We mould and assemble small household appliances, and our retail customers ask for a round mopping robot with a built-in mist humidifier.
It is for flats with hard floors, and we plan to make 200,000 a year.

1. It wipes tile, laminate and vinyl with a damp cloth, on dry or wet floors. It should rub at light stains, not just wet them.
2. It travels at 0.2 m/s or more and gets away from walls and furniture by itself, with no setting up. Rooms are on one level; the owner closes off stairs.
3. It gives mist from its top while mopping or standing still, and holds 50 ml of water.
4. One charge lasts 90 minutes with mop and mist both on.
5. It charges in 4 hours from a 5 V phone charger with a micro USB B plug, whose body is 10.6 by 8.5 mm. It must not drive off while plugged in.
6. It is at most 290 mm across and 70 mm high, to pass under furniture, and weighs at most 700 g without water.
7. It survives a hand leaning on the front of its rim with 100 N, and a finger pressing a control with 30 N.
8. Owners overfill things and turn the robot on its back to change the cloth. Neither may wet the electrics.
9. The cloth comes off for washing, and the water is filled in, without tools. One button steps through mop, mop with mist, and mist alone. A separate switch turns everything off, but charging still works.
10. Assembly is at benches with hand presses and screwdrivers. We sew straight and round seams, but don't piece shaped covers together.

## Design

## What the brief asks of a 690 g robot

The robot weighs about 6.8 N, so every newton of grip counts. The cloth's friction has to be paid for in motor torque and in tyre grip. I reckon with a friction of 0.5 for the damp cloth. The other cases are 90 minutes from a small cell, a 100 N hand on the rim, and 50 ml of water above electrics.

## One motor, a free turret and a turning ring

| Question | Taken | Rejected | Why it loses |
|---|---|---|---|
| Getting away from walls | One motor; two wheels in a freely swivelling turret | Two driven wheels with bump switches | The cloth stands out furthest, at 129 mm radius. A bumper would have to hang outside a wet cloth, with 16 mm left to the limit, and the mop would need a third motor |
| Rubbing | Ring turning at 46 rpm | Fixed pad | A pad rubs at travel speed, 0.26 m/s; the ring adds 0.48 m/s at 100 mm radius |
| Carrying the rear | Two trailing wheels | Let it rest on the cloth | Even without ballast the cloth would carry 2.85 N instead of 1.3 and need about 136 mN m; the ring gets 104 |
| Turret's place | 32 mm ahead of centre | Centre | Wheelbase falls from 99 to 67 mm, and the mop's side force rises from 0.63 to 0.93 N |
| Mist | Perforated piezo disc | Boiling | 50 g × 2.26 kJ/g = 31 Wh; the cell holds 5.6 Wh |

When a wall holds the wheels back, the same shaft torque swings the turret until the robot can leave. No sensor is needed, and no wire enters the turret.

## Sharing 0.7 mN m between wheels and mop

A size 130 motor gives 0.7 mN m at 10,500 rpm. It stands between two equal trains of three 14:46 stages, module 0.5. I take 65% efficiency.

| Axis | Ratio | Speed | Needed | Available |
|---|---|---|---|---|
| Mop ring | 229 | 46 rpm | 62 mN m | 104 mN m with the whole motor |
| Wheels | 58.3 | 180 rpm, 0.26 m/s | 2.8 mN m (0.2 N drag × 14 mm) | 10.7 mN m after the mop's share |
| Turret | by the wheels' shaft | free | slips at about 0.7 N wet, 1.7 N dry | 0.76 N at rated torque; more toward stall |

The mop takes 62 / (229 × 0.65) = 0.42 mN m. On a dry floor the turret lets go at about 1.05 mN m of motor torque, above rated but well under the 3.7 at stall.

At stall the last drive gear sees 3.7 × 35.5 / 11.5 = 11.4 N. On a 2.5 mm face that is 11.4 / (2.5 × 0.5 × 0.33) = 28 MPa, which acetal bears. The bevel pinion is weaker. If wheels and turret both jam, it sees 131 / 3.65 = 36 N at the middle of its teeth, or 36 / (2.6 × 0.52 × 0.33) = 81 MPa, too much for acetal. Normally a tyre slips long before that.

The turret's neck runs in two 10 × 15 × 4 ball bearings. Shafts and axle run in sintered bronze bushes. A hand on the front rim presses 68.5 mm ahead of the turret, so the robot dips until the ring's front meets the deck and shares the load. As the worst case I let the drive wheels take the whole 100 N. Each then carries 50 N, 4.5 mm outside the step where the axle's 2.5 mm tip begins: 225 N mm / 1.53 mm³ = 147 MPa. At the bushes' inner ends it is at most 50 × 8.6 / 2.55 = 169 MPa. Even annealed 304 yields only at about 190 MPa, so the axle holds.

## Pressing the cloth without lifting the tyres

The ring lies on the felt with its own weight, 1.3 N when damp, or 130 Pa. It floats 1.2 mm each way between the deck and the flanges of four rollers, so it follows the floor and never lifts the wheels. Two rollers flank its pinion: a knock moves the ring 0.45 mm into a mesh with over 0.5 mm of room.

The mop turns back on the body with 62 N mm, or 0.63 N over the wheelbase. Without ballast the trailing tyres would carry 1.55 N and need a friction of 0.41, more than a wet floor may give. So a 60 g steel plate lies on two pillars over the socket board, 126 mm behind the turret. It adds 0.59 × 126 / 99 = 0.75 N: 0.63 / (1.55 + 0.75) = 0.27. With 70 g the robot would reach the limit of 700 g. All tyres have sipes to break the water film.

## Water above electrics

The tank is 62 by 54 mm, with a lid welded on by a shear joint. A sprung cotton wick feeds the disc from a well in the floor. The cover's stopper shuts the filler. A 3 mm kerb catches what runs over, and a pipe, at least 9 mm wide, takes it through the body to the floor.

A 0.8 mm vent holds 4 × 0.072 / 0.0008 = 360 Pa, or 37 mm of water. On its back a full tank, with the wick's well uppermost, puts 28 mm on it at most. The deck has drains, and the cell lies on a plinth 3 mm above it.

## Cell, boards and leads

Motor 0.45 A, atomiser 0.5 A and lamps 0.02 A make 0.97 A, so I take a 1,500 mAh pouch cell. The side switch works a load switch, which leaves the charger alive. The controller holds the motor off while USB power is present and stops it after 1 s of overload.

All leads stay on the chassis. Five plugs of 2, 3, 4, 5 and 6 ways can't be swapped. The atomiser's lead has a drip loop.

## Pieces at 200,000 a year

| Pieces | Material | Process | What it asks of the shape |
|---|---|---|---|
| Chassis, base plate, shell, disc, cover, nozzle, button cap and surround, gearbox, turret, mop ring | ABS | Injection moulding | Walls near 2 mm, mostly 1° draft, 3° where cavity and core shut off |
| Gears, hubs, rollers | Acetal | Injection moulding | Seams and gates off running faces |
| Tank, lid, wick holder | PP | Injection moulding | Tank and lid apart, then welded |
| Light pipe | PC | Injection moulding | Gate on the hidden end |
| Boot, tank seal, piezo ring; tyres | Silicone; natural rubber | Compression moulding | Undercuts that strip off |
| Drive and ring shafts; axle | C10C, nickel plated; stainless 304 | Cold heading | Upset collars, stepped tips |
| Cloth | Pile fabric | Stretched over a former, trimmed | No pieced panels; only felt and elastic are sewn on |
| Felt core; cell tape | Felt; foam | Die cutting | Flat outlines |
| Wick spring | Stainless 304 | Coiling | |
| Ballast | Steel, zinc plated | Blanking, step drilling | Flat, 4 mm thick; the screws' heads are sunk 1.5 mm, so that 5.5 mm of thread hold |
| Two boards | FR4 | Etched, reflowed, pins soldered | Main board's parts on one side |

Motor, cell, piezo disc, wick, bearings, bushes, pins, switches, plugs and screws are bought. Thirty-two of the 34 screws are one size, 2.6 × 8.

## Building from the turret outward

1. Press wheels and crown wheel on the axle. Fit bearings, turret top and circlip to the gearbox base, then the drive shaft, bevel pinion and axle, and close the turret.
2. Add ring shaft, motor and gears, and screw on the gearbox lid.
3. Screw the drive to the chassis and press on the ring pinion. Fit lamps, switch, socket board, the ballast over it, cell, tank and main board, and plug in the leads in the open.
4. Set on the finished top. Turn the robot over and drive the shell's five screws.
5. Lay in trailing wheels, ring and rollers, which stay in their seats, and screw on the base plate. Pull on the cloth and fit the cover.

To reach the cell, the base plate and ring come off first, because the ring hides the shell's screws.

## Check against the brief

| Need | Verdict |
|---|---|
| 1 Wiping and rubbing | To be tested on stains |
| 2 Speed; walls | 0.26 m/s against 0.2, met by calculation, on wet floors down to a tyre friction of 0.27. Running straight and getting away are to be tested on wet tile |
| 3 Mist, 50 ml | Mist to be tested. Water met only brimful: about 43 ml to the filler seal's foot and 9 more as air leaves by the vent |
| 4 90 minutes | Not shown: 1.5 / 0.97 = 1.55 h on a new cell, 3% spare, which the controller's own current and ageing use up. To be tested; a larger cell, with its pocket and mass, has to be worked out |
| 5 Charging | The 10.6 × 8.5 mm plug has a recess at least 12 mm wide, with 0.5 mm over it: met; motor held off by the controller, to be tested. 1.5 / 0.55 = 2.7 h plus the taper, to be tested |
| 6 Size, mass | 258 of 290 mm, 62.2 of 70 mm: met. 684 g of pieces, ballast included, and about 5 g of leads make about 690 g, without the boards' small parts; to be weighed. Anything over 700 g must come off the mouldings, not the ballast |
| 7 Hand, 100 N | To be tested, above all on the gearbox base, which passes the load to the turret |
| 7 Finger, 30 N | Board: 30 × 57 / 4 / 16.2 = 26 MPa; FR4 bears over 300, good. Both switches are to be tested |
| 8 Water | Lying on its back, the vent holds by calculation; on the way there it lets out about 0.1 ml, which the kerb catches. The seals, turning it over and overfilling to be tested |
| 9 Cloth, filler, controls | Elastic holds the cloth and a stopper the cover, both drawn by hand, and the side switch leaves the charger alive: met. The button's steps lie in the controller's program, to be tested |
| 10 Benches, seams | Seams met. Benches missed until suppliers are found: the tank's lid needs an ultrasonic welder, and some leads need soldering. So I buy the tank welded, and motor, disc, lamps, switch and socket board with leads on, at a higher price. Button surround, light pipe and lamps are glued: you must allow glue at the benches, or they need snap fits |

Of these weak spots I accept the one motor and the stairs; the others stay open:

- **Wet grip:** without ballast I would expect the robot to run in arcs at a tyre friction near 0.35, and to circle at 0.3. The steel plate moves the limit to 0.27; on a floor more slippery than that the robot still runs in arcs or circles. If wet tile gives less, the ring must get lighter or the tyres grippier.
- **One motor:** the robot can't drive without turning the mop.
- **Jammed turret:** if wheels and turret both jam, the bevel pinion is overloaded until the controller stops the motor after 1 s, and may break before that. Before release both bevel gears need metal or wider teeth, or the motor's current a limit that acts at once.
- **Stairs:** nothing senses an edge.
- **Standing on edge:** a full tank can put up to 57 mm of water on the vent, which may then drip, also while the robot is being turned over. With tight seals air gets in nowhere else, so the dripping soon stops: the 20 mm too much are 200 Pa, and even 52 ml of air stretches by only 52 × 200 / 101,000 = 0.1 ml. If any of it reaches the electrics, the vent must be narrower.

Release waits for the bevel gears or the current limit, for a cell that lasts 90 minutes, for suppliers of the welded tank and the wired parts, and for trying the robot on wet tile and turning it over brimful.

design.py (build123d, millimetres) builds the pieces and their assembly, and ends with product, the parts list, where each made piece names the folder of its shop programs. Its other words: bodies: what moves as one, the first standing still; joins: how the copies of a body hold; joints: a tree, each at 0 in the pose drawn; holds_by: the pair that keeps a setting, or hand, or load; loose: taken away before the rest moves; flexible: thin and springy; couples: gears, screws, belts and cables; rolls: how it runs on the floor; cables: drawn only; order: each copy with the way it comes from, and how far; show: about six seconds of the product at work; along: threaded on before the wire is fixed; bends: pressed aside as the other moves; yearly: how many are made in a year; spec: the ratings, loads, sizes and flows of such a product; drives: what moves each axis; tools: tool points with their payload. Part 1 of 3:

FILE: design.py
"""Round mopping robot with a mist humidifier: a bump-and-go turret, a turning mop ring and a piezo atomiser."""

import functools
import math
import random

from build123d import *

# The button end is the front and looks toward -y. Housings are drawn about the robot's upright axis, gearbox and turret about the turret's, all at their height over the floor.

# Mouldings in general
WALL, RIB, DRAFT, LEAST_DRAFT = 2, 1.2, 1, 0.6
LEAD = 0.3  # lead-in of bores and spigots
CORNER, ROOT = WALL / 2, 0.6  # inside radii: between walls, and at the roots of ribs, bosses and thin walls
GATE_SINK = 0.5  # room for a gate's vestige
SHUT_OFF = 3  # draft of the openings that cavity and core form by shutting on each other
PLAY = 0.15  # a side, between mouldings
SCREW_D, SCREW_L = 2.6, 8
SMALL_SCREW_D, SMALL_SCREW_L, SMALL_PILOT_D = 2.2, 9.5, 1.7
BOSS_D, PILOT_D, CLEAR_D, DRIVER_D, CUP_D = 5.5, 2.05, 2.9, 6, 9.6

# Shell
SHELL_R, SKIRT_R, RIM_R, CHANNEL_R = 112, 112.5, 105.7, 96.5
TOP_Z, SHOULDER_Z, DECK_TOP = 58, 51.8, 22
LEDGE_Z = TOP_Z - WALL
GROOVE_AT, GROOVE_SKEW, GROOVE_W, GROOVE_DEEP = (104, -18), 17.5, 8.6, 1.7
SCOOP_Y, SCOOP_R, SCOOP_DEEP = 95, 8, 3.2
SWITCH_ANGLE, SWITCH_NOTCH_W, SWITCH_NOTCH_H = -65.5, 6.4, 3.5
LEDGE_R, CUP_Z, TOWER_Z = 87, 49.5, 44
DISC_SCREW_R, DISC_SCREW_ANGLES = 88.3, (54, 126, 234, 306)
TOWER_R, TOWER_ANGLES = 100.5, (6, 54, 126, 174, 270)

# Top disc, mist cover and nozzle
DISC_R, DISC_EDGE, SEAM = 92.4, 0.6, 0.3
COVER_W, COVER_FRONT, COVER_CORNER, COVER_BEVEL = 68.6, -4.3, 20.5, 4.2
COVER_EDGE_Z, COVER_TOP = 58.4, 61.4
COVER_WALL, COVER_LIFT, NAIL_NOTCH_W, NAIL_NOTCH_H = 1.6, 30, 12, 1.2
NOZZLE_Y, NOZZLE_D, NOZZLE_TOP, FUNNEL_D, JET_D = 65, 26, 62.2, 11.5, 3.4
NOZZLE_EAR_X, NOZZLE_EAR_W, NOZZLE_EAR_T, MIST_LEAD_ANGLE = 17, 8, 1.6, -45

# Button
BUTTON_Y, BUTTON_L, BUTTON_W, BUTTON_TOP = -62, 32, 12.5, 59.6
SURROUND_L, SURROUND_W, SURROUND_TOP, BUTTON_BEVEL = 36, 16, 58.9, 0.9
LIGHT_Y, LIGHT_D = 4.1, 2
LIGHT_PIPE_L = 6.5
FLANGE_Z, BUTTON_WALL, BUTTON_TRAVEL = 54.6, 1.5, 0.3
BUTTON_FREE = 0.4  # over the cap's flange, so that the surround never holds the switch down
SURROUND_FLANGE, STEM_D, BOOT_Z, BOOT_T, BOOT_WALL = 1.5, 4, 52.4, 1, 1.6
COLLAR_GRIP, STEM_GRIP = 0.65, 0.15  # a side: the boot is stretched by 4% and more

# Cloth
CLOTH_T, CLOTH_TOP, BAND_R = 2, 21.2, 115
BAND_Z = CLOTH_TOP - CLOTH_T
HEM_R, HEM_EASE, ELASTIC_W, ELASTIC_T = 110.3, 1, 4, 1.5
PILE_R, PILE_Z, PILE_ROUND, PILE_FROM, PILE_TO = 120.4, 13.2, 5.2, -52, 98  # the roll that stands out round the shell, inside the fabric
TUFT_H, TUFT_COUNTS, TUFT_SLANT, TUFT_SEED = 1.4, (19, 29, 37, 42, 48, 55, 59, 68, 74, 83), 65, 4  # the pile's single fibres are left out
PILE_STEPS, PILE_ROWS = 320, 7
STITCH_R, STITCH_W, STITCH_DEEP = 114, 0.8, 0.3  # the seam round the band, without its single stitches
CLOTH_HOLE_R, CLOTH_FLAT_R = 90, 111
FELT_T, FELT_INNER_R, FELT_OUTER_R = 4, 92, 108
HOOK_L, HOOK_W, HOOK_T, HOOK_PADS = 25, 12, 1, 5

# Tank and atomiser
TANK_W, TANK_FRONT, TANK_REAR, TANK_CORNER, TANK_Z = 62, 28, 82, 8, 32
TANK_LID_W, TANK_LID_FRONT = 76, -8
TANK_SCREWS = [(x, y) for x in (-41, 41) for y in (24, 60)]
SPIGOT_H, WELD_H, WELD_SHEAR, FLASH_H = 3.3, 1.8, 0.25, 0.6  # shear joint of the ultrasonic weld
FLASH_W = WELD_SHEAR * WELD_H / FLASH_H  # the trap in the tank's mouth takes the melt
FILLER_Y, FILLER_D, FILLER_Z, STOPPER_D = 40, 11, 51, 8
VENT_AT, VENT_D = (-10, 35), 0.8  # lets air in, and holds 37 mm of water by surface tension when the robot is turned over
BASIN_W, BASIN_FRONT, BASIN_REAR, BASIN_H = 30, 10, 50, 3  # what misses the filler or runs over stays inside this kerb
OVERFLOW_Y, OVERFLOW_D, OVERFLOW_Z = 19, 9, 43  # and goes down a pipe to the floor, 8 ml a second
STANDPIPE_D, STANDPIPE_Z, STANDPIPE_TOP = 12.6, 4.2, 46
LEAD_SLOT_AT, LEAD_SLOT_L, LEAD_SLOT_W = (22, 12), 10, 5.6  # passes a JST PH plug
LEAD_COLLAR_H, LID_KERB_H = 2, 1.5
PIEZO_D, PIEZO_T, PIEZO_Z = 16, 0.6, 55.2
PIEZO_RING_D, PIEZO_RING_BORE, PIEZO_LIP, PIEZO_SQUEEZE = 20, 11, 1.5, 0.3  # each lip is squeezed by a fifth
PIEZO_SEAT_Z, PIEZO_CLAMP_Z = PIEZO_Z - PIEZO_LIP + PIEZO_SQUEEZE, PIEZO_Z + PIEZO_T + PIEZO_LIP - PIEZO_SQUEEZE
WICK_D, HOLDER_D, HOLDER_FLANGE_D, HOLDER_Z = 8, 11.2, 13.2, TANK_Z - 3.2
HOLDER_SLOT_W, HOLDER_SLOT_H = 2.8, 10
WICK_WELL_D = 12.2  # sunk in the tank's floor: it steadies the holder, and the wick reaches the last water
SPRING_D, SPRING_WIRE, SPRING_COILS, SPRING_FITTED, SPRING_FREE = 7, 0.35, 3, 4, 6.5

# Chassis and base plate
DECK_Z = DECK_TOP - WALL
CHASSIS_R, CHASSIS_RIM_Z, WELL_R = 110.2, 28, 33
SUMP_W, SUMP_L, SUMP_Z, SUMP_KERB_H, SUMP_DRAIN = 18, 38, 10, 1.5, (14, 8)
DECK_DRAINS, DECK_DRAIN = [(-50, 40), (52, -58)], (16, 8)
PLATE_R, PLATE_Z, PLATE_TOP = 88.5, 3.8, 5.6
PILLAR_D, SEAT_DEEP = 8, 0.8  # a boss enters the piece that it carries by SEAT_DEEP
# A tricycle: the turret stands ahead of the centre and carries 3.1 N, the trailing wheels 2.3 N (2.75 with a full tank) and the damp mop 1.3 N.
# At a friction of 0.5 the mop turns back on the body with 62 N mm. Over the wheelbase of 99 mm that is 0.63 N sideways,
# for which the siped trailing tyres need a friction of 0.27 (0.23 with a full tank) and the drive tyres 0.26.
# Of the trailing wheels' load 0.75 N come from the ballast, without which their tyres would need 0.41.
TURRET_Y, TRAILING_X, TRAILING_Y = -32, 22, 67
BALLAST_R, BALLAST_FRONT, BALLAST_W, BALLAST_T, BALLAST_CORNER = 107.5, 84, 100, 4, 2  # 60 g of steel
BALLAST_Z, BALLAST_SINK, BALLAST_SCREWS = 41, 1.5, [(-32, 95), (32, 95)]  # over the socket board and its leads
LAMPS, LAMP_D, LAMP_WINDOW_D = [(-18, -73), (18, -73)], 5, 12
MOTOR_CLIP, SWITCH_CLIP, CHARGE_CLIP = (-46, -72), (12, -86), (89, -8)
CLIPS = [(MOTOR_CLIP, 0), (SWITCH_CLIP, 90), (CHARGE_CLIP, 0)]  # place, turn
CLIP_GAP, CLIP_H = 4, 7

# Gearbox: two equal trains of three stages, one each side of the motor
MODULE, PINION_TEETH, WHEEL_TEETH, SHIFT, BACKLASH = 0.5, 14, 46, 0.3, 0.1
CENTRES = MODULE * (PINION_TEETH + WHEEL_TEETH) / 2
MOTOR_X, RING_SHAFT_X = -3 * CENTRES, -6 * CENTRES
WHEEL_FACE, PINION_FACE, STAGE_RISE, END_PLAY = 2.5, 3.5, 3, 0.2
OUTPUT_Z, SECOND_Z = 39.9, 39.4
FIRST_Z = SECOND_Z + STAGE_RISE
CLUSTERS = [(MOTOR_X + CENTRES, FIRST_Z), (MOTOR_X + 2 * CENTRES, SECOND_Z), (MOTOR_X - CENTRES, FIRST_Z), (MOTOR_X - 2 * CENTRES, SECOND_Z)]
CASE_Z, CASE_SPLIT_Z, CASE_TOP, CASE_R, CASE_WALL = 31, 39.5, 52, 15.2, 1.8
CASE_FLOOR = CASE_Z + WALL
LID_SCREWS = [(19.4, 0), (-82, 19.4), (-82, -19.4)]
DRIVE_SCREWS = [(x, side * y) for x, y in ((37, 13), (-66, 20)) for side in (-1, 1)]
PIN_D, GEAR_PIN_L, GEAR_PIN_Z = 2, 18, 32.6
PIN_SLOT_L = 2.2  # in the lid, along the row of pins: two slots take up the 0.17 by which the mouldings may differ between the outer pins
RUNNING, PRESS = 0.2, 0.08  # fits of mouldings, on the diameter
SEAT_PRESS = 0.03  # between ABS and a bush or a bearing's bore: 10 MPa of hoop stress at most
BUSH_BORE, BUSH_D, BUSH_L, BUSH_SEAT_D = 3, 6, 4, 10  # sintered bronze bush 3 x 6 x 4
SHAFT_D, SHAFT_TOP, SHAFT_WAY_D = BUSH_BORE - 0.04, 50.1, 3.4
TIP_D = 2.5  # the knurled ends of shafts and axle, 2.7 over their crests, pass the bushes freely
COLLAR_D, COLLAR_H = 4.4, 0.9
LID_BUSH_Z, LID_PLAY = CASE_TOP - CASE_WALL - BUSH_L, 0.5  # the play over shafts and hubs takes the heights of four mouldings
OUTPUT_TOP = LID_BUSH_Z - LID_PLAY
MOTOR_D, MOTOR_FLATS, MOTOR_L, MOTOR_BOSS_D, MOTOR_BOSS_H, MOTOR_SHAFT_L, MOTOR_TAB_Y = 20.1, 15.1, 25, 6.1, 1.6, 9, 6.6  # size 130 can
MOTOR_Z, MOTOR_PINION_Z, MOTOR_PINION_H = 41, 45.2, 4.4

# Turret and wheels
AXLE_Z, TRACK, TYRE_W, HUB_RIM_D, HUB_L = 14, 48, 7, 22, 9
SIPES, SIPE_W, SIPE_DEEP = 18, 1, 0.7  # they break the film on a wet floor
BEVEL_MODULE, BEVEL_TEETH, CROWN_TEETH = 0.6, 14, 23
BEVEL_TOE, BEVEL_HEEL, BEVEL_END = 4.9, 7.1, 9.8  # from the axle's line
CROWN_TOE, CROWN_HEEL, CROWN_END, CROWN_R = 2.7, 5.5, 10.5, 7.4  # from the shaft's line
TURRET_R, TURRET_Z, TURRET_TOP, TURRET_W, TURRET_L, TURRET_SCREW_Y = 32, 3, 25.9, 26.4, 22.6, 15.6
NECK_D, BEARING_D, BEARING_W = 10, 15, 4  # the neck turns in two ball bearings 6700, which take the tyres' pull without tilting
INNER_RING_D, OUTER_RING_BORE, CRUSH_RIBS, CRUSH_RIB_D = 11.4, 13.6, 8, 1.2
LOWER_BEARING_Z, UPPER_BEARING_Z = 26.6, 32.4
SEAT_RIB_ANGLES, SEAT_RIB_TOP, SEAT_RIB_T = range(-135, 180, 45), 38.5, 1.6
NECK_TOP = OUTPUT_Z - COLLAR_H - END_PLAY / 2
CIRCLIP_GROOVE_D, CIRCLIP_T, CIRCLIP_B, CIRCLIP_LUG, CIRCLIP_LUG_W, CIRCLIP_GAP, CIRCLIP_HOLE_D = 9.6, 1, 1.8, 3.3, 3, 2.4, 1.5  # DIN 471 10 x 1
CIRCLIP_Z = UPPER_BEARING_Z + BEARING_W + PLAY
AXLE_END, HUB_FACE = (TRACK + HUB_L) / 2, (TRACK - HUB_L) / 2
AXLE_BUSH_X, SADDLE_W = HUB_FACE - END_PLAY / 2 - BUSH_L, 3
TURRET_SEAT_Z, TURRET_BUSH_Z = AXLE_Z - SEAT_DEEP, AXLE_Z + BEVEL_END + END_PLAY / 2
TRAILING_PIN_L = 14

# Mop ring
RING_MODULE, RING_TEETH, RING_PINION_TEETH, RING_BACKLASH, RING_DEDENDUM = 1.5, 142, 22, 0.7, 1.5
RING_Z = CLOTH_T + FELT_T  # the ring stands on the felt and presses the cloth with its whole weight, 130 Pa when damp
RING_FLOAT = 1.2  # it follows the floor this far up and down, between the deck and the rollers' flanges, and never lifts the wheels
RING_FLOOR, RING_TOP, RING_NECK_R, LIP_R, LIP_Z = RING_Z + 1.4, DECK_Z - RING_FLOAT, 110.5, 120, 14
RING_TOOTH_FOOT = 0.4  # radius where the teeth stand on the floor
RAIL_R, RAIL_Z, RAIL_TOP, PAD_R = 85.5, 8.5, 10.5, 90
WINDOW_R, WINDOW_L, WINDOW_W = 98, 30, 10
RING_PINION_Z, RING_PINION_FACE, RING_PINION_HUB = 12, 5, 7.3
RING_BUSH_Z = RING_PINION_Z + RING_PINION_HUB + END_PLAY
ROLLER_D, ROLLER_FLANGE_D, ROLLER_TOP, ROLLER_PLAY, ROLLER_ANGLES = 12, 18, 14, 0.25, (90, 160, 222, 330)
ROLLER_Z, ROLLER_R = PLATE_TOP + 0.4, RAIL_R - ROLLER_D / 2 - ROLLER_PLAY
ROLLER_POST_Z, PLATE_SCREW_Z, PLATE_CUP_D = 7.6, 6.2, 8.4

# Electrics
BOARD_T, BOARD_HOLE_D, BOARD_CORNER = 1.6, 2.7, 2
BOARD_L, BOARD_W, BOARD_Y, BOARD_TOP, BOARD_SCREW_X, BOARD_REST_Y = 76, 38, -70, 43, 28.5, -80
TACT_W, TACT_H, TACT_BODY_H, TACT_PITCH = 6, 7, 3.5, (6.5, 4.5)
TACT_Y = BOARD_Y - BUTTON_Y  # on the board, which lies with its +y edge to the front
PH_PITCH, PH_HOLE_D, PH_PIN_Y = 2, 0.75, 12.4  # JST PH side-entry sockets along that edge
PH_DEEP, PH_H, PH_PLUG_OUT = 6.25, 4.8, 2
SOCKETS = {"Mist": (2, -31.5), "Cell": (3, -22.7), "Charge": (5, -11.5), "Loom": (6, 15), "Motor": (4, 29)}  # ways, x: no two plugs are alike
USB_BOARD_L, USB_BOARD_W, USB_BOARD_Y, USB_BOARD_Z = 24, 16, 101.6, 28
USB_SCREW_X, USB_SCREW_Y, USB_WIRE_X, USB_WIRE_Y, USB_WIRE_HOLE_D = 8.2, -1, 1.5, -5.5, 1
USB_W, USB_L, USB_H, USB_OVERHANG, USB_NOTCH_W = 7.5, 5.6, 2.5, 1.3, 8.6  # micro USB B receptacle
USB_RECESS_W, USB_RECESS_Y = 13.5, 111.5  # at its foot; for a plug body of 10.6 x 8.5
CELL_AT, CELL_L, CELL_W, CELL_T = (66, 14), 51.5, 34, 8  # pouch cell 803450
PLINTH_TOP = DECK_TOP + 3
TAPE_L, TAPE_W, TAPE_T, TAPE_CORNER = 38, 24, 1, 2
SWITCH_L, SWITCH_W, SWITCH_H, SWITCH_LEVER, SWITCH_TRAVEL, SWITCH_FACE_R = 8.5, 3.7, 3.5, 6, 2, 108  # the lever stands 1.5 proud of the skirt
WIRE_D, THIN_WIRE_D = 1.2, 0.8

FOOT = (Align.CENTER, Align.CENTER, Align.MIN)


def polar(radius, angle):
    return radius * math.cos(math.radians(angle)), radius * math.sin(math.radians(angle))


def lean(height, draft=DRAFT):
    return abs(height) * math.tan(math.radians(draft))


DISC_SCREWS = [polar(DISC_SCREW_R, a) for a in DISC_SCREW_ANGLES]
TOWERS = [polar(TOWER_R, a) for a in TOWER_ANGLES]
ROLLERS = [polar(ROLLER_R, a) for a in ROLLER_ANGLES]
TRAILING = [(side * TRAILING_X, TRAILING_Y) for side in (1, -1)]
HOOKS = [Location(polar(WINDOW_R + 1, angle), angle + 90) for angle in range(90 // HOOK_PADS, 360, 360 // HOOK_PADS)]
DRIVE_SKEW = math.degrees(math.asin(TURRET_Y / RING_SHAFT_X / 2))  # the ring shaft is as far from the centre as from the turret
TURRET, DRIVE = Location((0, TURRET_Y)), Location((0, TURRET_Y), -DRIVE_SKEW)
BOARD_SCREWS = [(side * BOARD_SCREW_X, BUTTON_Y) for side in (-1, 1)]
USB_SCREWS = [(side * USB_SCREW_X, USB_BOARD_Y + USB_SCREW_Y) for side in (-1, 1)]
GROOVES = [Location((GROOVE_AT[0], GROOVE_AT[1]), GROOVE_SKEW), Location((-GROOVE_AT[0], GROOVE_AT[1]), 180 - GROOVE_SKEW)]


# Features that the mouldings share


def turned(*corners):
    """A body of revolution about Z, from the corners (r, z) of its section; a third number rounds that corner."""
    with BuildPart() as body:
        with BuildSketch(Plane.XZ) as section:
            Polygon(*[corner[:2] for corner in corners], align=None)
            for r, z, radius in (corner for corner in corners if len(corner) == 3):
                fillet(section.vertices().sort_by_distance((r, z, 0))[0], radius)
        revolve(axis=Axis.Z)
    return body.part


def drafted(outline, root, tip, draft=DRAFT):
    """The outline at height root, drawn up or down to height tip and narrowing on the way."""
    with BuildPart() as body:
        extrude(outline, abs(tip - root), taper=draft)
    return Pos(0, 0, root) * (body.part if tip > root else body.part.mirror(Plane.XY))


def oblong(length, width, corner=0, at=(0, 0), turn=0):
    with BuildSketch() as outline:
        with Locations(Location(at, turn)):
            if corner >= width / 2:
                SlotOverall(length, width)
            elif corner:
                RectangleRounded(length, width, corner)
            else:
                Rectangle(length, width)
    return outline.sketch


def rib(start, end, root, tip, thick=RIB):
    run = Vector(end) - Vector(start)
    middle = (Vector(start) + Vector(end)) / 2
    return drafted(oblong(run.length, thick + lean(tip - root), at=(middle.X, middle.Y), turn=math.degrees(math.atan2(run.Y, run.X))), root, tip, DRAFT / 2)


def post(d, root, tip, draft=DRAFT):
    """A round post, d across at its chamfered tip."""
    back = math.copysign(LEAD, root - tip)
    return turned((0, root), (d / 2 + lean(tip - root, draft), root), (d / 2, tip + back), (d / 2 - LEAD, tip), (0, tip))


def bore(d, mouth, end, draft=0):
    """A cored hole with a lead-in at its mouth, d across at its far end."""
    wide = d / 2 + lean(end - mouth, draft)
    return turned((0, mouth), (wide + LEAD, mouth), (wide, mouth + math.copysign(LEAD, end - mouth)), (d / 2, end), (0, end))


def pilot(mouth, end, d=PILOT_D):
    """The hole for a tapping screw: d across at half its depth, with just the draft that frees its core pin."""
    return bore(d - lean(end - mouth, LEAST_DRAFT), mouth, end, LEAST_DRAFT)


def through(d, low, high):
    """A hole with a lead-in at each end."""
    return turned((0, low), (d / 2 + LEAD, low), (d / 2, low + LEAD), (d / 2, high - LEAD), (d / 2 + LEAD, high), (0, high))


def collar(inner_d, thick, root, tip):
    """A round wall, drafted inside and out."""
    slope = lean(tip - root)
    return turned((inner_d / 2, root), (inner_d / 2 + thick + 2 * slope, root), (inner_d / 2 + thick + slope, tip), (inner_d / 2 + slope, tip))


def fence(outline, thick, root, tip):
    """A wall just inside an outline, drafted inside and out; outline(inset) gives the sketch."""
    with BuildPart() as wall:
        add(drafted(outline(0), root, tip))
        add(drafted(outline(thick - lean(tip - root)), tip, root), mode=Mode.SUBTRACT)
    return wall.part


def roots(part, z, way=1):
    """The inside corners where walls stand on a floor at height z (way 1), or hang from a roof (way -1)."""
    level = {edge for face in part.faces().filter_by(Plane.XY) if abs(face.center().Z - z) < 0.01 for edge in face.edges()}
    return [edge for face in part.faces() if way * (face.center().Z - z) > 0.01 for edge in face.edges() if edge in level]


def rooted(body, z, radius=ROOT):
    """A wall, rib or boss with a radius all round its foot, where it meets the floor or roof at height z."""
    way = math.copysign(1, body.center().Z - z)
    floor = Plane((0, 0, z), z_dir=(0, 0, way))
    with BuildPart() as feature:
        add(body)
        with BuildSketch(floor):
            Circle(2 * SKIRT_R)
        extrude(amount=-WALL)
        fillet(roots(feature.part, z, way), radius)
        split(bisect_by=floor)
    return feature.part


def coil(d, wire_d, length):
    """The room that a coil spring takes."""
    return turned((d / 2 - wire_d, 0), (d / 2, 0), (d / 2, length), (d / 2 - wire_d, length))


def screw_cups(places):
    """Cups that hang under the top disc, each with a floor for a screw."""
    with Locations(*places):
        add(post(CUP_D, LEDGE_Z, CUP_Z - WALL))
        add(bore(BOSS_D + 2 * PLAY, LEDGE_Z, CUP_Z, DRAFT), mode=Mode.SUBTRACT)
        add(bore(CLEAR_D, CUP_Z - WALL, CUP_Z), mode=Mode.SUBTRACT)


def pillars(places, top):
    """Screw bosses on hollow pillars that stand on the deck."""
    foot = top - SCREW_L
    with Locations(*places):
        add(rooted(post(PILLAR_D, DECK_TOP, foot), DECK_TOP))
        add(post(BOSS_D, foot, top))
        add(bore(PILLAR_D - 2 * 1.6, DECK_Z, foot - 1.6, DRAFT), mode=Mode.SUBTRACT)
        add(pilot(top, foot + 0.4), mode=Mode.SUBTRACT)


# Skin


def shell_notches():
    """Openings in the skirt's lower edge: the side switch's and the charging socket's, with a recess that lets the plug go home."""
    usb_top = USB_BOARD_Z + BOARD_T + USB_H + 0.5
    switch = oblong(6, SWITCH_NOTCH_W + lean(SWITCH_NOTCH_H, SHUT_OFF), at=polar(SHELL_R, SWITCH_ANGLE), turn=SWITCH_ANGLE)
    recess_sides = drafted(oblong(USB_RECESS_W, 8, at=(0, USB_RECESS_Y)), DECK_TOP, usb_top + 3, SHUT_OFF)
    return [drafted(switch, DECK_TOP, DECK_TOP + SWITCH_NOTCH_H, SHUT_OFF),
            drafted(oblong(USB_NOTCH_W, 6, at=(0, USB_RECESS_Y)), DECK_TOP, usb_top),
            drafted(oblong(2 * USB_RECESS_W, 8, at=(0, USB_RECESS_Y + 4)), DECK_TOP, usb_top + 3) & recess_sides]


def make_shell():
    floor = [(RIM_R - 1, LEDGE_Z), (SHELL_R - GROOVE_DEEP, SHOULDER_Z - 1), (SKIRT_R - GROOVE_DEEP, DECK_TOP)]
    with BuildPart() as shell:
        add(turned((SKIRT_R, DECK_TOP), (SHELL_R, SHOULDER_Z), (RIM_R, TOP_Z), (CHANNEL_R, TOP_Z), (CHANNEL_R - 0.2, LEDGE_Z), (LEDGE_R, LEDGE_Z),
                   (LEDGE_R, LEDGE_Z - WALL), (CHANNEL_R + WALL - 0.2, LEDGE_Z - WALL), (CHANNEL_R + WALL, LEDGE_Z, ROOT), (RIM_R - 0.8, LEDGE_Z, WALL),
                   (SHELL_R - WALL, SHOULDER_Z - 0.8, WALL), (SKIRT_R - WALL, DECK_TOP)))
        # The two grooves; the wall steps in behind each
        backing = turned((CHANNEL_R + 1, LEDGE_Z - WALL), (floor[0][0] - 0.8, LEDGE_Z - WALL), (floor[1][0] - WALL, floor[1][1] - 0.8), (floor[2][0] - WALL, DECK_TOP),
                         (SKIRT_R - 1, DECK_TOP), (SHELL_R - 1, SHOULDER_Z - 0.4), (RIM_R - 0.4, TOP_Z - 1), (CHANNEL_R + 1, TOP_Z - 1))
        skin = turned((DISC_R, LEDGE_Z), *floor, (SKIRT_R + 2, DECK_TOP), (SKIRT_R + 2, TOP_Z), (DISC_R, TOP_Z))
        for groove in GROOVES:
            add(backing & (groove * drafted(oblong(30, GROOVE_W + 2 * WALL), TOP_Z, DECK_Z, LEAST_DRAFT)))
            add(skin & (groove * drafted(oblong(30, GROOVE_W), TOP_Z, DECK_Z, LEAST_DRAFT)), mode=Mode.SUBTRACT)
        # Finger scoop behind the cover
        with Locations((0, SCOOP_Y)):
            under = TOP_Z - SCOOP_DEEP - WALL + 0.3
            add(turned((0, under), (SCOOP_R / 2, under), (SCOOP_R - 0.5, LEDGE_Z), (0, LEDGE_Z)))
        with Locations((0, SCOOP_Y, TOP_Z + SCOOP_R - SCOOP_DEEP)):
            Sphere(SCOOP_R, rotation=(90, 0, 0), mode=Mode.SUBTRACT)
        add(shell_notches(), mode=Mode.SUBTRACT)
        # Bosses, cups and the rib that holds the side switch down
        with Locations(*TOWERS):
            add(post(BOSS_D, LEDGE_Z, TOWER_Z))
            add(pilot(TOWER_Z, LEDGE_Z + 0.4), mode=Mode.SUBTRACT)
        screw_cups(DISC_SCREWS)
        add(rib(polar(SWITCH_FACE_R - 3, SWITCH_ANGLE), polar(SHELL_R - 1, SWITCH_ANGLE), LEDGE_Z, DECK_TOP + SWITCH_W + END_PLAY, 1)
            & turned((0, DECK_TOP), (SKIRT_R - 1, DECK_TOP), (SHELL_R - 1, SHOULDER_Z - 0.4), (RIM_R - 0.4, TOP_Z - 1), (0, TOP_Z - 1)))
    return shell.part


def cover_outline(inset):
    """Plan of the mist cover, before the disc's circle trims its rear end."""
    length = 2 * DISC_R
    return oblong(COVER_W - 2 * inset, length - 2 * inset, COVER_CORNER - inset, at=(0, COVER_FRONT + length / 2))


def surround_outline(grow):
    return oblong(SURROUND_L + 2 * grow, SURROUND_W + 2 * grow, SURROUND_W + grow)


def boot_seat(inset):
    return surround_outline(SURROUND_FLANGE + PLAY + RIB - inset)


def make_top_disc():
    with BuildPart() as disc:
        with BuildSketch(Plane.XY.offset(LEDGE_Z)):
            Circle(DISC_R)
            with Locations((0, BUTTON_Y)):
                SlotOverall(SURROUND_L + SEAM, SURROUND_W + SEAM, mode=Mode.SUBTRACT)
        extrude(amount=WALL)
        fillet(disc.faces().sort_by(Axis.Z)[-1].outer_wire().edges(), DISC_EDGE)
        chamfer(disc.faces().sort_by(Axis.Z)[-1].inner_wires()[0].edges(), BUTTON_BEVEL)
        extrude(cover_outline(-SEAM), TOP_Z, mode=Mode.SUBTRACT)
        # Bosses for the shell, and a collar for the button's boot
        with Locations(*DISC_SCREWS):
            add(post(BOSS_D, LEDGE_Z, CUP_Z))
            add(pilot(CUP_Z, LEDGE_Z + 0.4), mode=Mode.SUBTRACT)
        with Locations((0, BUTTON_Y)):
            add(fence(boot_seat, RIB, LEDGE_Z, BOOT_Z))
    return disc.part


def cover_body(inset):
    """The cover as one solid, or with an inset the room inside it."""
    slope = math.degrees(math.atan2(COVER_BEVEL, COVER_TOP - COVER_EDGE_Z))
    edge, top = COVER_EDGE_Z - inset / 2, COVER_TOP - inset
    with BuildPart() as body:
        extrude(Pos(0, 0, LEDGE_Z) * cover_outline(inset), edge - LEDGE_Z)
        add(drafted(cover_outline(inset), edge, top, slope))
        add(turned((0, LEDGE_Z), (DISC_R - inset, LEDGE_Z), (DISC_R - inset - lean(top - LEDGE_Z, 2), top), (0, top)), mode=Mode.INTERSECT)
    return body.part


def nail_notch(length=6):
    """Under the cover's rear edge, from inside its skirt outward."""
    return drafted(oblong(NAIL_NOTCH_W, length, at=(0, DISC_R - 4 + length / 2)), LEDGE_Z, LEDGE_Z + NAIL_NOTCH_H, SHUT_OFF)


def make_mist_cover():
    with BuildPart() as cover:
        add(cover_body(0))
        add(cover_body(COVER_WALL), mode=Mode.SUBTRACT)
        with Locations((0, NOZZLE_Y)):
            add(bore(NOZZLE_D + 2 * SEAM, COVER_TOP - COVER_WALL, COVER_TOP), mode=Mode.SUBTRACT)
        # The stopper that shuts the filler and holds the cover, and a notch for a fingernail
        with Locations((0, FILLER_Y)):
            add(post(STOPPER_D, COVER_TOP - COVER_WALL, FILLER_Z + 0.5))
            add(bore(STOPPER_D - 2 * RIB - 0.3, FILLER_Z + 0.5, COVER_TOP - COVER_WALL, DRAFT), mode=Mode.SUBTRACT)
        add(nail_notch(), mode=Mode.SUBTRACT)
    return cover.part


def make_nozzle_insert():
    r, throat, roof, clamp = NOZZLE_D / 2, FUNNEL_D / 2 - 0.9, NOZZLE_TOP - 1.8, PIEZO_CLAMP_Z
    with BuildPart() as nozzle:
        add(turned((JET_D / 2, clamp + 0.3), (JET_D / 2, clamp + 1.3), (throat - 0.1, clamp + 2.5), (throat, NOZZLE_TOP - 0.9), (FUNNEL_D / 2, NOZZLE_TOP),
                   (r - 0.8, NOZZLE_TOP), (r, NOZZLE_TOP - 0.8), (r + 0.1, LEDGE_Z), (r - 1.7, LEDGE_Z), (r - 1.8, roof, ROOT),
                   (throat + RIB, roof), (throat + RIB - 0.1, clamp + 1.7)))
        # The rim that squeezes the piezo's ring, over the disc's edge and the lid's seat
        add(collar(PIEZO_D - RIB - 0.2, RIB, roof, clamp))
        # Screw ears under the cover, and the notch for the piezo's lead
        with BuildSketch(Plane.XY.offset(LEDGE_Z)):
            SlotCenterToCenter(2 * NOZZLE_EAR_X, NOZZLE_EAR_W)
            Circle(r - 1, mode=Mode.SUBTRACT)
            with Locations((-NOZZLE_EAR_X, 0), (NOZZLE_EAR_X, 0)):
                Circle(SMALL_SCREW_D / 2 + PLAY, mode=Mode.SUBTRACT)
        extrude(amount=NOZZLE_EAR_T)
        add(drafted(oblong(4, 3.6, at=polar(r - 1, MIST_LEAD_ANGLE), turn=MIST_LEAD_ANGLE), LEDGE_Z, LEDGE_Z + 1.5), mode=Mode.SUBTRACT)
    return nozzle.part


def button_outline(grow):
    return oblong(BUTTON_L + 2 * grow, BUTTON_W + 2 * grow, BUTTON_W + grow)


def make_button_cap():
    under, roof = FLANGE_Z - BUTTON_FREE - RIB, BUTTON_TOP - BUTTON_WALL
    with BuildPart() as cap:
        add(drafted(button_outline(0.1), under + RIB, BUTTON_TOP))
        fillet(cap.faces().sort_by(Axis.Z)[-1].edges(), 0.4)
        # Flange, hollow, and a stem that stands on the switch
        extrude(Pos(0, 0, under) * button_outline(1.2), RIB)
        fillet(roots(cap.part, under + RIB), ROOT)
        add(drafted(button_outline(-RIB + 0.1), under, roof), mode=Mode.SUBTRACT)
        add(post(STEM_D, roof, BOARD_TOP + TACT_H))
        fillet(roots(cap.part, roof, -1), ROOT)
        add(pilot(BOARD_TOP + TACT_H, roof, STEM_D - 2 * RIB), mode=Mode.SUBTRACT)
        with Locations((0, LIGHT_Y, BUTTON_TOP)):
            Cylinder(LIGHT_D / 2, 2 * LIGHT_PIPE_L, mode=Mode.SUBTRACT)
    return cap.part


def make_light_pipe():
    r = (LIGHT_D - RUNNING / 2) / 2
    return turned((0, 0), (r - 0.35, 0), (r - 0.1, LIGHT_PIPE_L - BUTTON_WALL - 0.1), (r, LIGHT_PIPE_L - BUTTON_WALL + LEAD), (r, LIGHT_PIPE_L), (0, LIGHT_PIPE_L))


def make_button_surround():
    with BuildPart() as surround:
        add(drafted(surround_outline(0), LEDGE_Z, SURROUND_TOP))
        fillet(surround.faces().sort_by(Axis.Z)[-1].edges(), 0.8)
        # A flange that is cemented under the disc, with a flat at each end that sinks the gate
        with BuildSketch(Plane.XY.offset(FLANGE_Z)):
            add(surround_outline(SURROUND_FLANGE))
            Rectangle(SURROUND_L + 2 * (SURROUND_FLANGE - GATE_SINK), 2 * SURROUND_W, mode=Mode.INTERSECT)
        extrude(amount=LEDGE_Z - FLANGE_Z)
        add(drafted(button_outline(0.35), FLANGE_Z, SURROUND_TOP), mode=Mode.SUBTRACT)
    return surround.part


def make_button_boot():
    """Translucent, stretched over the disc's collar and the cap's stem: it keeps the cap in and drips off the board"""
    under = BOOT_Z - BOOT_T
    with BuildPart() as boot:
        extrude(Pos(0, 0, under) * boot_seat(COLLAR_GRIP - BOOT_WALL), LEDGE_Z - under)
        fillet(boot.faces().sort_by(Axis.Z)[0].edges(), 0.8)
        extrude(Pos(0, 0, BOOT_Z) * boot_seat(COLLAR_GRIP), LEDGE_Z - BOOT_Z, mode=Mode.SUBTRACT)
        add(post(STEM_D + 2 * RIB, under, under - 0.6))
        add(through(STEM_D - 2 * STEM_GRIP, under - 0.6, BOOT_Z), mode=Mode.SUBTRACT)
    return boot.part


def pile_section(row):
    """Point, outward direction and share of the tufts' height on the inner face of the pile.
    The first row rises from the floor to the roll, the last runs from the roll in to the band."""
    centre, foot, band = Vector(PILE_R, 0, PILE_Z), Vector(CLOTH_FLAT_R, 0, CLOTH_T), Vector(BAND_R, 0, BAND_Z)
    angle = math.radians(PILE_FROM + (PILE_TO - PILE_FROM) * min(max((row - 1) / (PILE_ROWS - 2), 0), 1))
    out = Vector(math.cos(angle), 0, math.sin(angle))
    end, share = (foot, min(row, 1)) if 2 * row < PILE_ROWS else (band, min(PILE_ROWS - row, 1))
    return end + (centre + out * PILE_ROUND - end) * share, out, share * (1 - 0.5 * max(out.Z, 0) ** 2)


@functools.cache
def tuft_waves():
    """Waves round the ring (number, slant, phase) that add up to uneven tufts."""
    dice = random.Random(TUFT_SEED)
    return [(number, dice.uniform(-TUFT_SLANT, TUFT_SLANT), dice.uniform(0, 360)) for number in TUFT_COUNTS]


def pile_point(around, row):
    at, out, share = pile_section(row)
    height = sum(math.sin(math.radians(number * around + slant * row + phase)) for number, slant, phase in tuft_waves())
    at += out * share * TUFT_H * math.tanh(height / 3)
    return Vector(*polar(at.X, around), at.Z)


def pile_faces(lift, fineness):
    """The pile's face at lift outside the fabric's inner one, as triangles, and its rims at the floor and at the band."""
    def point(around, row):
        at = pile_point(around, row)
        if row in (0, PILE_ROWS):
            return at + Vector(0, 0, lift if row else -lift)
        out = (pile_point(around + 0.3, row) - pile_point(around - 0.3, row)).cross(pile_point(around, row + 0.2) - pile_point(around, row - 0.2))
        return at + out.normalized() * lift

    rings = [[point(360 * (k + n % 2 / 2) / PILE_STEPS, n / fineness) for k in range(PILE_STEPS)] for n in range(fineness * PILE_ROWS + 1)]
    faces = []
    for n, pair in enumerate(zip(rings, rings[1:])):
        plain, shifted = pair[::-1] if n % 2 else pair
        for k in range(PILE_STEPS):
            faces += [Face(Wire.make_polygon(corners)) for corners in ((plain[k - 1], plain[k], shifted[k - 1]), (plain[k], shifted[k], shifted[k - 1]))]
    return faces, Wire.make_polygon(rings[0]), Wire.make_polygon(rings[-1])


def turned_faces(rim, corners):
    """A flat ring from a rim of the pile in to the first corner (r, z), and the turned faces from there on."""
    (r, z), lines = corners[0], [Edge.make_line((r0, 0, z0), (r1, 0, z1)) for (r0, z0), (r1, z1) in zip(corners, corners[1:])]
    return [Face(rim, [Wire.make_circle(r, Plane.XY.offset(z))]), *[Face.revolve(line, 360, Axis.Z) for line in lines]]


def make_cloth():
    """A bonnet of pile fabric: flat under the ring, rolled round its lip, and drawn in to a band under the shell."""
    outer, outer_foot, outer_band = pile_faces(CLOTH_T, 2)
    inner, inner_foot, inner_band = pile_faces(0, 1)
    opening = [(CLOTH_HOLE_R, 0), (CLOTH_HOLE_R + CLOTH_T, CLOTH_T)]
    hem = [(HEM_R, CLOTH_TOP), (HEM_R, BAND_Z + HEM_EASE), (HEM_R + HEM_EASE, BAND_Z)]
    seam = [(STITCH_R + STITCH_W / 2, CLOTH_TOP), (STITCH_R, CLOTH_TOP - STITCH_DEEP), (STITCH_R - STITCH_W / 2, CLOTH_TOP)]
    plain = turned_faces(outer_foot, opening) + turned_faces(inner_foot, opening[-1:]) + turned_faces(outer_band, seam + hem) + turned_faces(inner_band, hem[-1:])
    with BuildPart() as cloth:
        add(Solid(Shell(outer + inner + plain)), clean=False)
    return cloth.part


def make_hem_elastic():  # sewn under the band, it grips the ring's neck and turns the cloth; drawn stretched
    inner, low = RING_NECK_R - 0.2, BAND_Z - ELASTIC_W
    return turned((inner, low), (inner + ELASTIC_T, low), (inner + ELASTIC_T, BAND_Z), (inner, BAND_Z))


def make_hook_pad():  # stuck under the ring, its hooks sink into the felt and keep the cloth flat
    with BuildPart() as pad:
        extrude(oblong(HOOK_L, HOOK_W, 2), HOOK_T)
    return pad.part


def make_felt_core():  # quilted to the cloth from edge to edge, it holds the water and spreads the ring's weight
    with BuildPart() as core:
        with BuildSketch():
            Circle(FELT_OUTER_R)
            Circle(FELT_INNER_R, mode=Mode.SUBTRACT)
        extrude(amount=FELT_T)
    return core.part


# Tank and atomiser


def tank_outline(inset):
    return oblong(TANK_W - 2 * inset, TANK_REAR - TANK_FRONT - 2 * inset, TANK_CORNER - inset, at=(0, (TANK_FRONT + TANK_REAR) / 2))


def tank_band(outer, inner, low):
    """A band round the tank's mouth between two insets, from the lid down to low."""
    with BuildPart() as band:
        with BuildSketch(Plane.XY.offset(low)):
            add(tank_outline(outer))
            add(tank_outline(inner), mode=Mode.SUBTRACT)
        extrude(amount=LEDGE_Z - WALL - low)
    return band.part


def make_tank():
    with BuildPart() as tank:
        add(drafted(tank_outline(0), LEDGE_Z - WALL, TANK_Z))
        fillet(tank.faces().sort_by(Axis.Z)[0].edges(), 3)
        add(drafted(tank_outline(WALL), LEDGE_Z - WALL, TANK_Z + WALL), mode=Mode.SUBTRACT)
        fillet(tank.faces().filter_by(Plane.XY).sort_by(Axis.Z)[1].edges(), 1)
        with Locations((0, NOZZLE_Y)):
            add(post(WICK_WELL_D + 3, TANK_Z, HOLDER_Z - 2.2))
            add(bore(WICK_WELL_D, TANK_Z + WALL, HOLDER_Z - 0.6, DRAFT), mode=Mode.SUBTRACT)
        add(tank_band(WALL - FLASH_W, WALL + 1, LEDGE_Z - WALL - FLASH_H), mode=Mode.SUBTRACT)
    return tank.part


def basin_outline(inset):
    return oblong(BASIN_W - 2 * inset, BASIN_REAR - BASIN_FRONT - 2 * inset, 7 - inset, at=(0, (BASIN_FRONT + BASIN_REAR) / 2))


def lead_slot(grow):
    return oblong(LEAD_SLOT_L + 2 * grow, LEAD_SLOT_W + 2 * grow, LEAD_SLOT_W + grow, at=LEAD_SLOT_AT, turn=90)


def make_tank_lid(welded=True):
    """As welded into the tank, or else as moulded, with the band on its spigot that the weld shears off."""
    under, ledge = LEDGE_Z - WALL, PIEZO_SEAT_Z - RIB
    with BuildPart() as lid:
        with BuildSketch(Plane.XY.offset(under)):
            with Locations((0, TANK_LID_FRONT + DISC_R)):
                RectangleRounded(TANK_LID_W, 2 * DISC_R, COVER_CORNER)
            Circle(LEDGE_R - SEAM, mode=Mode.INTERSECT)
            with Locations(*TANK_SCREWS):
                Circle(CUP_D / 2 + 1)
            with Locations(VENT_AT):
                Circle(VENT_D / 2, mode=Mode.SUBTRACT)
        extrude(amount=WALL)
        screw_cups(TANK_SCREWS)
        with Locations(*TANK_SCREWS):
            add(collar(BOSS_D + 2 * PLAY, RIB, CUP_Z - WALL, CUP_Z - WALL - SEAT_DEEP))
        # The spigot: its tip leads in, its root is welded
        add(tank_band(WALL + PLAY, WALL + PLAY + RIB, under - SPIGOT_H))
        add(tank_band(WALL + lean(WELD_H) - (0 if welded else WELD_SHEAR), WALL + 1, under - WELD_H))
        if welded:
            add(tank_band(WALL - FLASH_W, WALL + 1, under - FLASH_H))
        # Kerbs under the cover: round the edge, round the lead's slot, and round the filler with its overflow
        with BuildSketch(Plane.XY.offset(LEDGE_Z), mode=Mode.PRIVATE) as tray:
            add(cover_outline(COVER_WALL + 0.6))
            Circle(LEDGE_R - 2 * SEAM, mode=Mode.INTERSECT)
        with BuildSketch(Plane.XY.offset(LEDGE_Z), mode=Mode.PRIVATE) as floor:
            add(cover_outline(COVER_WALL + 0.6 + RIB))
            Circle(LEDGE_R - 2 * SEAM - RIB, mode=Mode.INTERSECT)
        extrude(tray.sketch - floor.sketch, LID_KERB_H)
        add(drafted(lead_slot(RIB), LEDGE_Z, LEDGE_Z + LEAD_COLLAR_H))
        add(drafted(lead_slot(0), under, LEDGE_Z + LEAD_COLLAR_H, LEAST_DRAFT), mode=Mode.SUBTRACT)
        add(fence(basin_outline, RIB, LEDGE_Z, LEDGE_Z + BASIN_H))
        with Locations((0, OVERFLOW_Y)):
            add(post(OVERFLOW_D + 2 * RIB, under, OVERFLOW_Z))
            add(bore(OVERFLOW_D, LEDGE_Z, OVERFLOW_Z, DRAFT), mode=Mode.SUBTRACT)
        with Locations((0, FILLER_Y)):
            add(post(FILLER_D + 2.6, under, FILLER_Z))
            add(bore(FILLER_D, LEDGE_Z, FILLER_Z, DRAFT / 2 + 0.1), mode=Mode.SUBTRACT)
        with Locations((0, NOZZLE_Y)):
            add(turned((0, under), (PIEZO_RING_D / 2 + 2.6, under), (PIEZO_RING_D / 2 + 2.5, PIEZO_SEAT_Z - WALL), (HOLDER_FLANGE_D / 2 + 1.8, PIEZO_SEAT_Z - WALL),
                       (HOLDER_FLANGE_D / 2 + 1.7, ledge - 1.8), (0, ledge - 1.8)))
            add(bore(PIEZO_RING_D + 2 * PLAY, LEDGE_Z, PIEZO_SEAT_Z), mode=Mode.SUBTRACT)
            add(drafted(piezo_key(PLAY), LEDGE_Z, PIEZO_SEAT_Z), mode=Mode.SUBTRACT)
            add(drafted(holder_flange(PLAY), PIEZO_SEAT_Z, ledge), mode=Mode.SUBTRACT)
            add(bore(HOLDER_D + RUNNING, ledge, ledge - 1.8), mode=Mode.SUBTRACT)
        tip = LEDGE_Z + NOZZLE_EAR_T - SMALL_SCREW_L
        with Locations((-NOZZLE_EAR_X, NOZZLE_Y), (NOZZLE_EAR_X, NOZZLE_Y)):
            add(post(4.8, under, tip - 2))
            add(pilot(LEDGE_Z, tip - 0.7, SMALL_PILOT_D), mode=Mode.SUBTRACT)
    return lid.part


def make_tank_seal():  # a grommet: its bead catches under the filler's neck and keeps it in when the stopper is drawn
    inner, outer, flange = STOPPER_D / 2 - 0.15, FILLER_D / 2 + 0.15, FILLER_D / 2 + 1.5
    with BuildPart() as seal:
        add(turned((inner, FILLER_Z - 1.6), (outer - 0.5, FILLER_Z - 1.6), (outer + 0.55, FILLER_Z - 0.4), (outer + 0.55, FILLER_Z), (outer, FILLER_Z),
                   (outer, LEDGE_Z), (flange, LEDGE_Z), (flange, LEDGE_Z + 1), (inner + 0.7, LEDGE_Z + 1), (inner, LEDGE_Z)))
    return seal.part


def piezo_key(grow):
    """The tab that keeps the ring's notch in line with the nozzle's."""
    return oblong(2 + 2 * grow, 3 + 2 * grow, at=polar(PIEZO_RING_D / 2, MIST_LEAD_ANGLE + 180), turn=MIST_LEAD_ANGLE)


def make_piezo_ring():
    inner, outer, top = PIEZO_RING_BORE / 2, PIEZO_RING_D / 2, 2 * PIEZO_LIP + PIEZO_T
    with BuildPart() as ring:
        add(turned((inner, 0), (outer, 0), (outer, top), (inner + 0.5, top), (inner + 0.5, top - PIEZO_LIP), (PIEZO_D / 2, top - PIEZO_LIP),
                   (PIEZO_D / 2, PIEZO_LIP), (inner, PIEZO_LIP)))
        extrude(piezo_key(0), top)
        with Locations(Location((*polar(PIEZO_D / 2, MIST_LEAD_ANGLE), top - PIEZO_LIP), MIST_LEAD_ANGLE)):
            Box(6, 3.4, top, align=FOOT, mode=Mode.SUBTRACT)  # way for the lead
    return ring.part


def holder_flange(grow):
    """The holder's flange, with two flats against turning."""
    with BuildSketch() as outline:
        Circle(HOLDER_FLANGE_D / 2 + grow)
        Rectangle(HOLDER_D + 0.6 + 2 * grow, 2 * HOLDER_FLANGE_D, mode=Mode.INTERSECT)
    return outline.sketch


def holder_bore():
    return bore(WICK_D + 0.3, PIEZO_SEAT_Z, HOLDER_Z + RIB, LEAST_DRAFT)


def holder_slots():
    """The water's four ways in."""
    slot = drafted(oblong(4.4, HOLDER_SLOT_W, at=(HOLDER_D / 2, 0)), HOLDER_Z, HOLDER_Z + HOLDER_SLOT_H, SHUT_OFF)
    return [slot.rotate(Axis.Z, angle) for angle in range(0, 360, 90)]


def make_wick_holder():
    with BuildPart() as holder:
        add(turned((0, HOLDER_Z), (HOLDER_D / 2 - 0.3, HOLDER_Z), (HOLDER_D / 2, PIEZO_SEAT_Z - RIB), (0, PIEZO_SEAT_Z - RIB)))
        with BuildSketch(Plane.XY.offset(PIEZO_SEAT_Z - RIB)):  # two more flats sink the gate
            add(holder_flange(0))
            Rectangle(HOLDER_FLANGE_D, HOLDER_FLANGE_D - 2 * GATE_SINK, mode=Mode.INTERSECT)
        extrude(amount=RIB)
        add(holder_bore(), mode=Mode.SUBTRACT)
        add(holder_slots(), mode=Mode.SUBTRACT)
    return holder.part


def make_wick_spring():
    return coil(SPRING_D, SPRING_WIRE, SPRING_FITTED)


# Chassis and base plate


def wheel_hood(grow):
    """The room of a trailing wheel above the deck, or grown by a wall the hood over it."""
    with BuildPart() as hood:
        with Locations((0, 0, AXLE_Z)):
            Cylinder(AXLE_Z + 1.5 + grow, 20, rotation=(0, 90, 0))
        add(drafted(oblong(HUB_L + 0.8 + 2 * grow, 50), DECK_Z, 40), mode=Mode.INTERSECT)
        fillet(hood.edges().filter_by(GeomType.LINE, reverse=True), CORNER + grow)
    return hood.part


def sump_outline(inset):
    return oblong(SUMP_W - 2 * inset, SUMP_L - 2 * inset, 3 - inset)

def make_chassis():
    motor_end = MOTOR_Z - MOTOR_L
    with BuildPart() as chassis:
        # Deck and rim
        add(turned((0, DECK_Z), (CHASSIS_R - 0.8, DECK_Z), (CHASSIS_R, DECK_TOP), (CHASSIS_R - 0.15, CHASSIS_RIM_Z - 0.5), (CHASSIS_R - 0.6, CHASSIS_RIM_Z),
                   (CHASSIS_R - 1.8, CHASSIS_RIM_Z), (CHASSIS_R - 1.95, DECK_TOP, CORNER), (0, DECK_TOP)))
        with Locations(*GROOVES):
            add(drafted(oblong(30, GROOVE_W + 2 * WALL + 0.6, at=(14, 0)), CHASSIS_RIM_Z, DECK_TOP), mode=Mode.SUBTRACT)
        with Locations(*DECK_DRAINS):
            add(drafted(oblong(*DECK_DRAIN, DECK_DRAIN[1]), DECK_TOP, DECK_Z), mode=Mode.SUBTRACT)
        # Posts of the ring's rollers, which take the base plate's screws, and the ribs that tie them to the well
        rear, right = (0, TURRET_Y + WELL_R - 1), (WELL_R - 1, TURRET_Y)
        for start, end in ((rear, ROLLERS[0]), (rear, ROLLERS[1]), (right, ROLLERS[3])):
            add(rib(start, end, DECK_Z, DECK_Z - 4))
        with Locations(*ROLLERS):
            add(rooted(post(PILLAR_D, DECK_Z, ROLLER_TOP + 2 * END_PLAY), DECK_Z))
            add(post(BOSS_D, ROLLER_TOP + 2 * END_PLAY, ROLLER_POST_Z, LEAST_DRAFT))
            add(pilot(ROLLER_POST_Z, DECK_Z), mode=Mode.SUBTRACT)
        # Towers for the shell's screws
        with Locations(*TOWERS):
            add(rooted(post(CUP_D, DECK_TOP, TOWER_Z + 1.2), DECK_TOP, CORNER))
            add(bore(BOSS_D + 2 * PLAY, TOWER_Z + 1.2, TOWER_Z), mode=Mode.SUBTRACT)
            add(bore(DRIVER_D, DECK_Z, TOWER_Z - WALL, DRAFT), mode=Mode.SUBTRACT)
            add(bore(CLEAR_D, TOWER_Z - WALL, TOWER_Z), mode=Mode.SUBTRACT)
        # Seat of the drive: the turret's well, bosses, and the hole for the ring shaft's spigot
        with Locations(TURRET):
            add(rooted(turned((0, DECK_TOP), (WELL_R + WALL + 0.1, DECK_TOP), (WELL_R + WALL - 0.1, CASE_Z), (0, CASE_Z)), DECK_TOP, CORNER))
            add(turned((0, DECK_Z - 4), (WELL_R, DECK_Z - 4), (WELL_R + 0.2, CASE_Z), (0, CASE_Z)), mode=Mode.SUBTRACT)
        for places, top in (([DRIVE * Pos(x, y) for x, y in DRIVE_SCREWS], CASE_Z), (USB_SCREWS, USB_BOARD_Z)):
            with Locations(*places):
                add(rooted(post(BOSS_D, DECK_TOP, top), DECK_TOP))
                add(pilot(top, DECK_Z + 1), mode=Mode.SUBTRACT)
        with Locations(DRIVE * Pos(RING_SHAFT_X, 0)):
            add(bore(BUSH_SEAT_D + 2 * PLAY + 0.2, DECK_TOP, DECK_Z), mode=Mode.SUBTRACT)
        # The motor's pit: ribs carry the can, a kerb keeps the deck's water out, and the floor is open at both ends
        with Locations(DRIVE * Pos(MOTOR_X, 0)):
            add(rooted(drafted(sump_outline(-WALL), DECK_Z, SUMP_Z - WALL), DECK_Z, CORNER))
            add(drafted(sump_outline(-WALL), DECK_TOP, DECK_TOP + SUMP_KERB_H))
            add(drafted(sump_outline(0), DECK_TOP + SUMP_KERB_H, SUMP_Z), mode=Mode.SUBTRACT)
            fillet(roots(chassis.part, SUMP_Z), ROOT)
            for side in (-1, 1):
                add(rib((5 * side, -7), (5 * side, 7), SUMP_Z, motor_end))
                add(drafted(oblong(*SUMP_DRAIN, 2, at=(0, side * (SUMP_L / 2 - 1 - SUMP_DRAIN[1] / 2))), SUMP_Z, SUMP_Z - WALL), mode=Mode.SUBTRACT)
        # Hoods and axle lugs of the trailing wheels
        with Locations(*TRAILING):
            add(rooted(wheel_hood(WALL), DECK_TOP, CORNER))
            add(wheel_hood(0), mode=Mode.SUBTRACT)
            for side in (-1, 1):
                add(drafted(oblong(3.6, 5.6, at=(side * (HUB_L / 2 + 2.2), 0)), DECK_Z, AXLE_Z - PIN_D / 2))
            add(drafted(oblong(TRAILING_PIN_L + 0.4, PIN_D + 0.15), AXLE_Z - PIN_D / 2, AXLE_Z + PIN_D / 2, 2), mode=Mode.SUBTRACT)
        # Pillars of the tank, the main board and the ballast, and the pipe that takes the tank's overflow through the base plate
        pillars(TANK_SCREWS, CUP_Z - WALL)
        pillars(BOARD_SCREWS, BOARD_TOP - BOARD_T)
        pillars(BALLAST_SCREWS, BALLAST_Z)
        with Locations((0, BOARD_REST_Y)):
            add(rooted(post(3, DECK_TOP, BOARD_TOP - BOARD_T), DECK_TOP))
        with Locations((0, OVERFLOW_Y)):
            add(rooted(post(STANDPIPE_D + 2 * RIB, DECK_TOP, STANDPIPE_TOP), DECK_TOP))
            add(rooted(post(STANDPIPE_D + RIB, DECK_Z, STANDPIPE_Z), DECK_Z))
            add(bore(STANDPIPE_D - 2 * lean(STANDPIPE_TOP - STANDPIPE_Z), STANDPIPE_TOP, STANDPIPE_Z, DRAFT), mode=Mode.SUBTRACT)
        # Lamp seats
        with Locations(*LAMPS):
            add(post(LAMP_D + 3, DECK_Z, DECK_Z - 1))
            add(bore(LAMP_D + 0.1, DECK_TOP, DECK_Z - 1), mode=Mode.SUBTRACT)
        # Pocket of the cell, with a plinth that keeps it off the deck
        x, y = CELL_W / 2 + 0.5 + RIB / 2, CELL_L / 2 + 1.5 + RIB / 2
        with Locations(CELL_AT):
            add(rooted(drafted(oblong(TAPE_W + 2 * WALL, TAPE_L + 2 * WALL, 2 * WALL), DECK_TOP, PLINTH_TOP), DECK_TOP, CORNER))
            add(drafted(oblong(TAPE_W, TAPE_L, WALL), DECK_Z, PLINTH_TOP - WALL), mode=Mode.SUBTRACT)
            fillet(roots(chassis.part, PLINTH_TOP - WALL, -1), CORNER)
            for start, end in (((-x, -18), (-x, 18)), ((x, -18), (x, 18)), ((-12, y), (12, y)), ((-15, -y), (-7, -y)), ((7, -y), (15, -y))):
                add(rooted(rib(start, end, DECK_TOP, PLINTH_TOP + 6), DECK_TOP))
        # Slot of the side switch, with the rim's radius cleared for its body
        back, half = SWITCH_FACE_R - SWITCH_H, SWITCH_L / 2 + 0.1 + RIB / 2
        with Locations(Rot(0, 0, SWITCH_ANGLE)):
            add(drafted(oblong(SWITCH_H, 2 * half, at=(back + SWITCH_H / 2 + PLAY, 0)), DECK_TOP + 2 * CORNER, DECK_TOP), mode=Mode.SUBTRACT)
            for side in (-1, 1):
                add(rib((back - 1.3, side * half), (CHASSIS_R - 1.2, side * half), DECK_TOP, DECK_TOP + 4.5))
            add(rib((back - 0.7, -half), (back - 0.7, half), DECK_TOP, DECK_TOP + 1.2))
            add(drafted(oblong(6, SWITCH_TRAVEL + 2.8, at=(CHASSIS_R - 1, 0)), CHASSIS_RIM_Z, DECK_TOP + 0.7), mode=Mode.SUBTRACT)
        # The tab that fills the shell's notch under the charging socket
        add(drafted(oblong(USB_NOTCH_W - 2 * PLAY, 1.7, at=(0, USB_RECESS_Y - 0.9)), DECK_TOP, USB_BOARD_Z + BOARD_T - 0.3))
        # Forks for the leads
        with Locations(*[Location(at, turn) for at, turn in CLIPS]):
            for side in (-1, 1):
                add(rib((side * (CLIP_GAP + RIB) / 2, -2), (side * (CLIP_GAP + RIB) / 2, 2), DECK_TOP, DECK_TOP + CLIP_H))
    return chassis.part
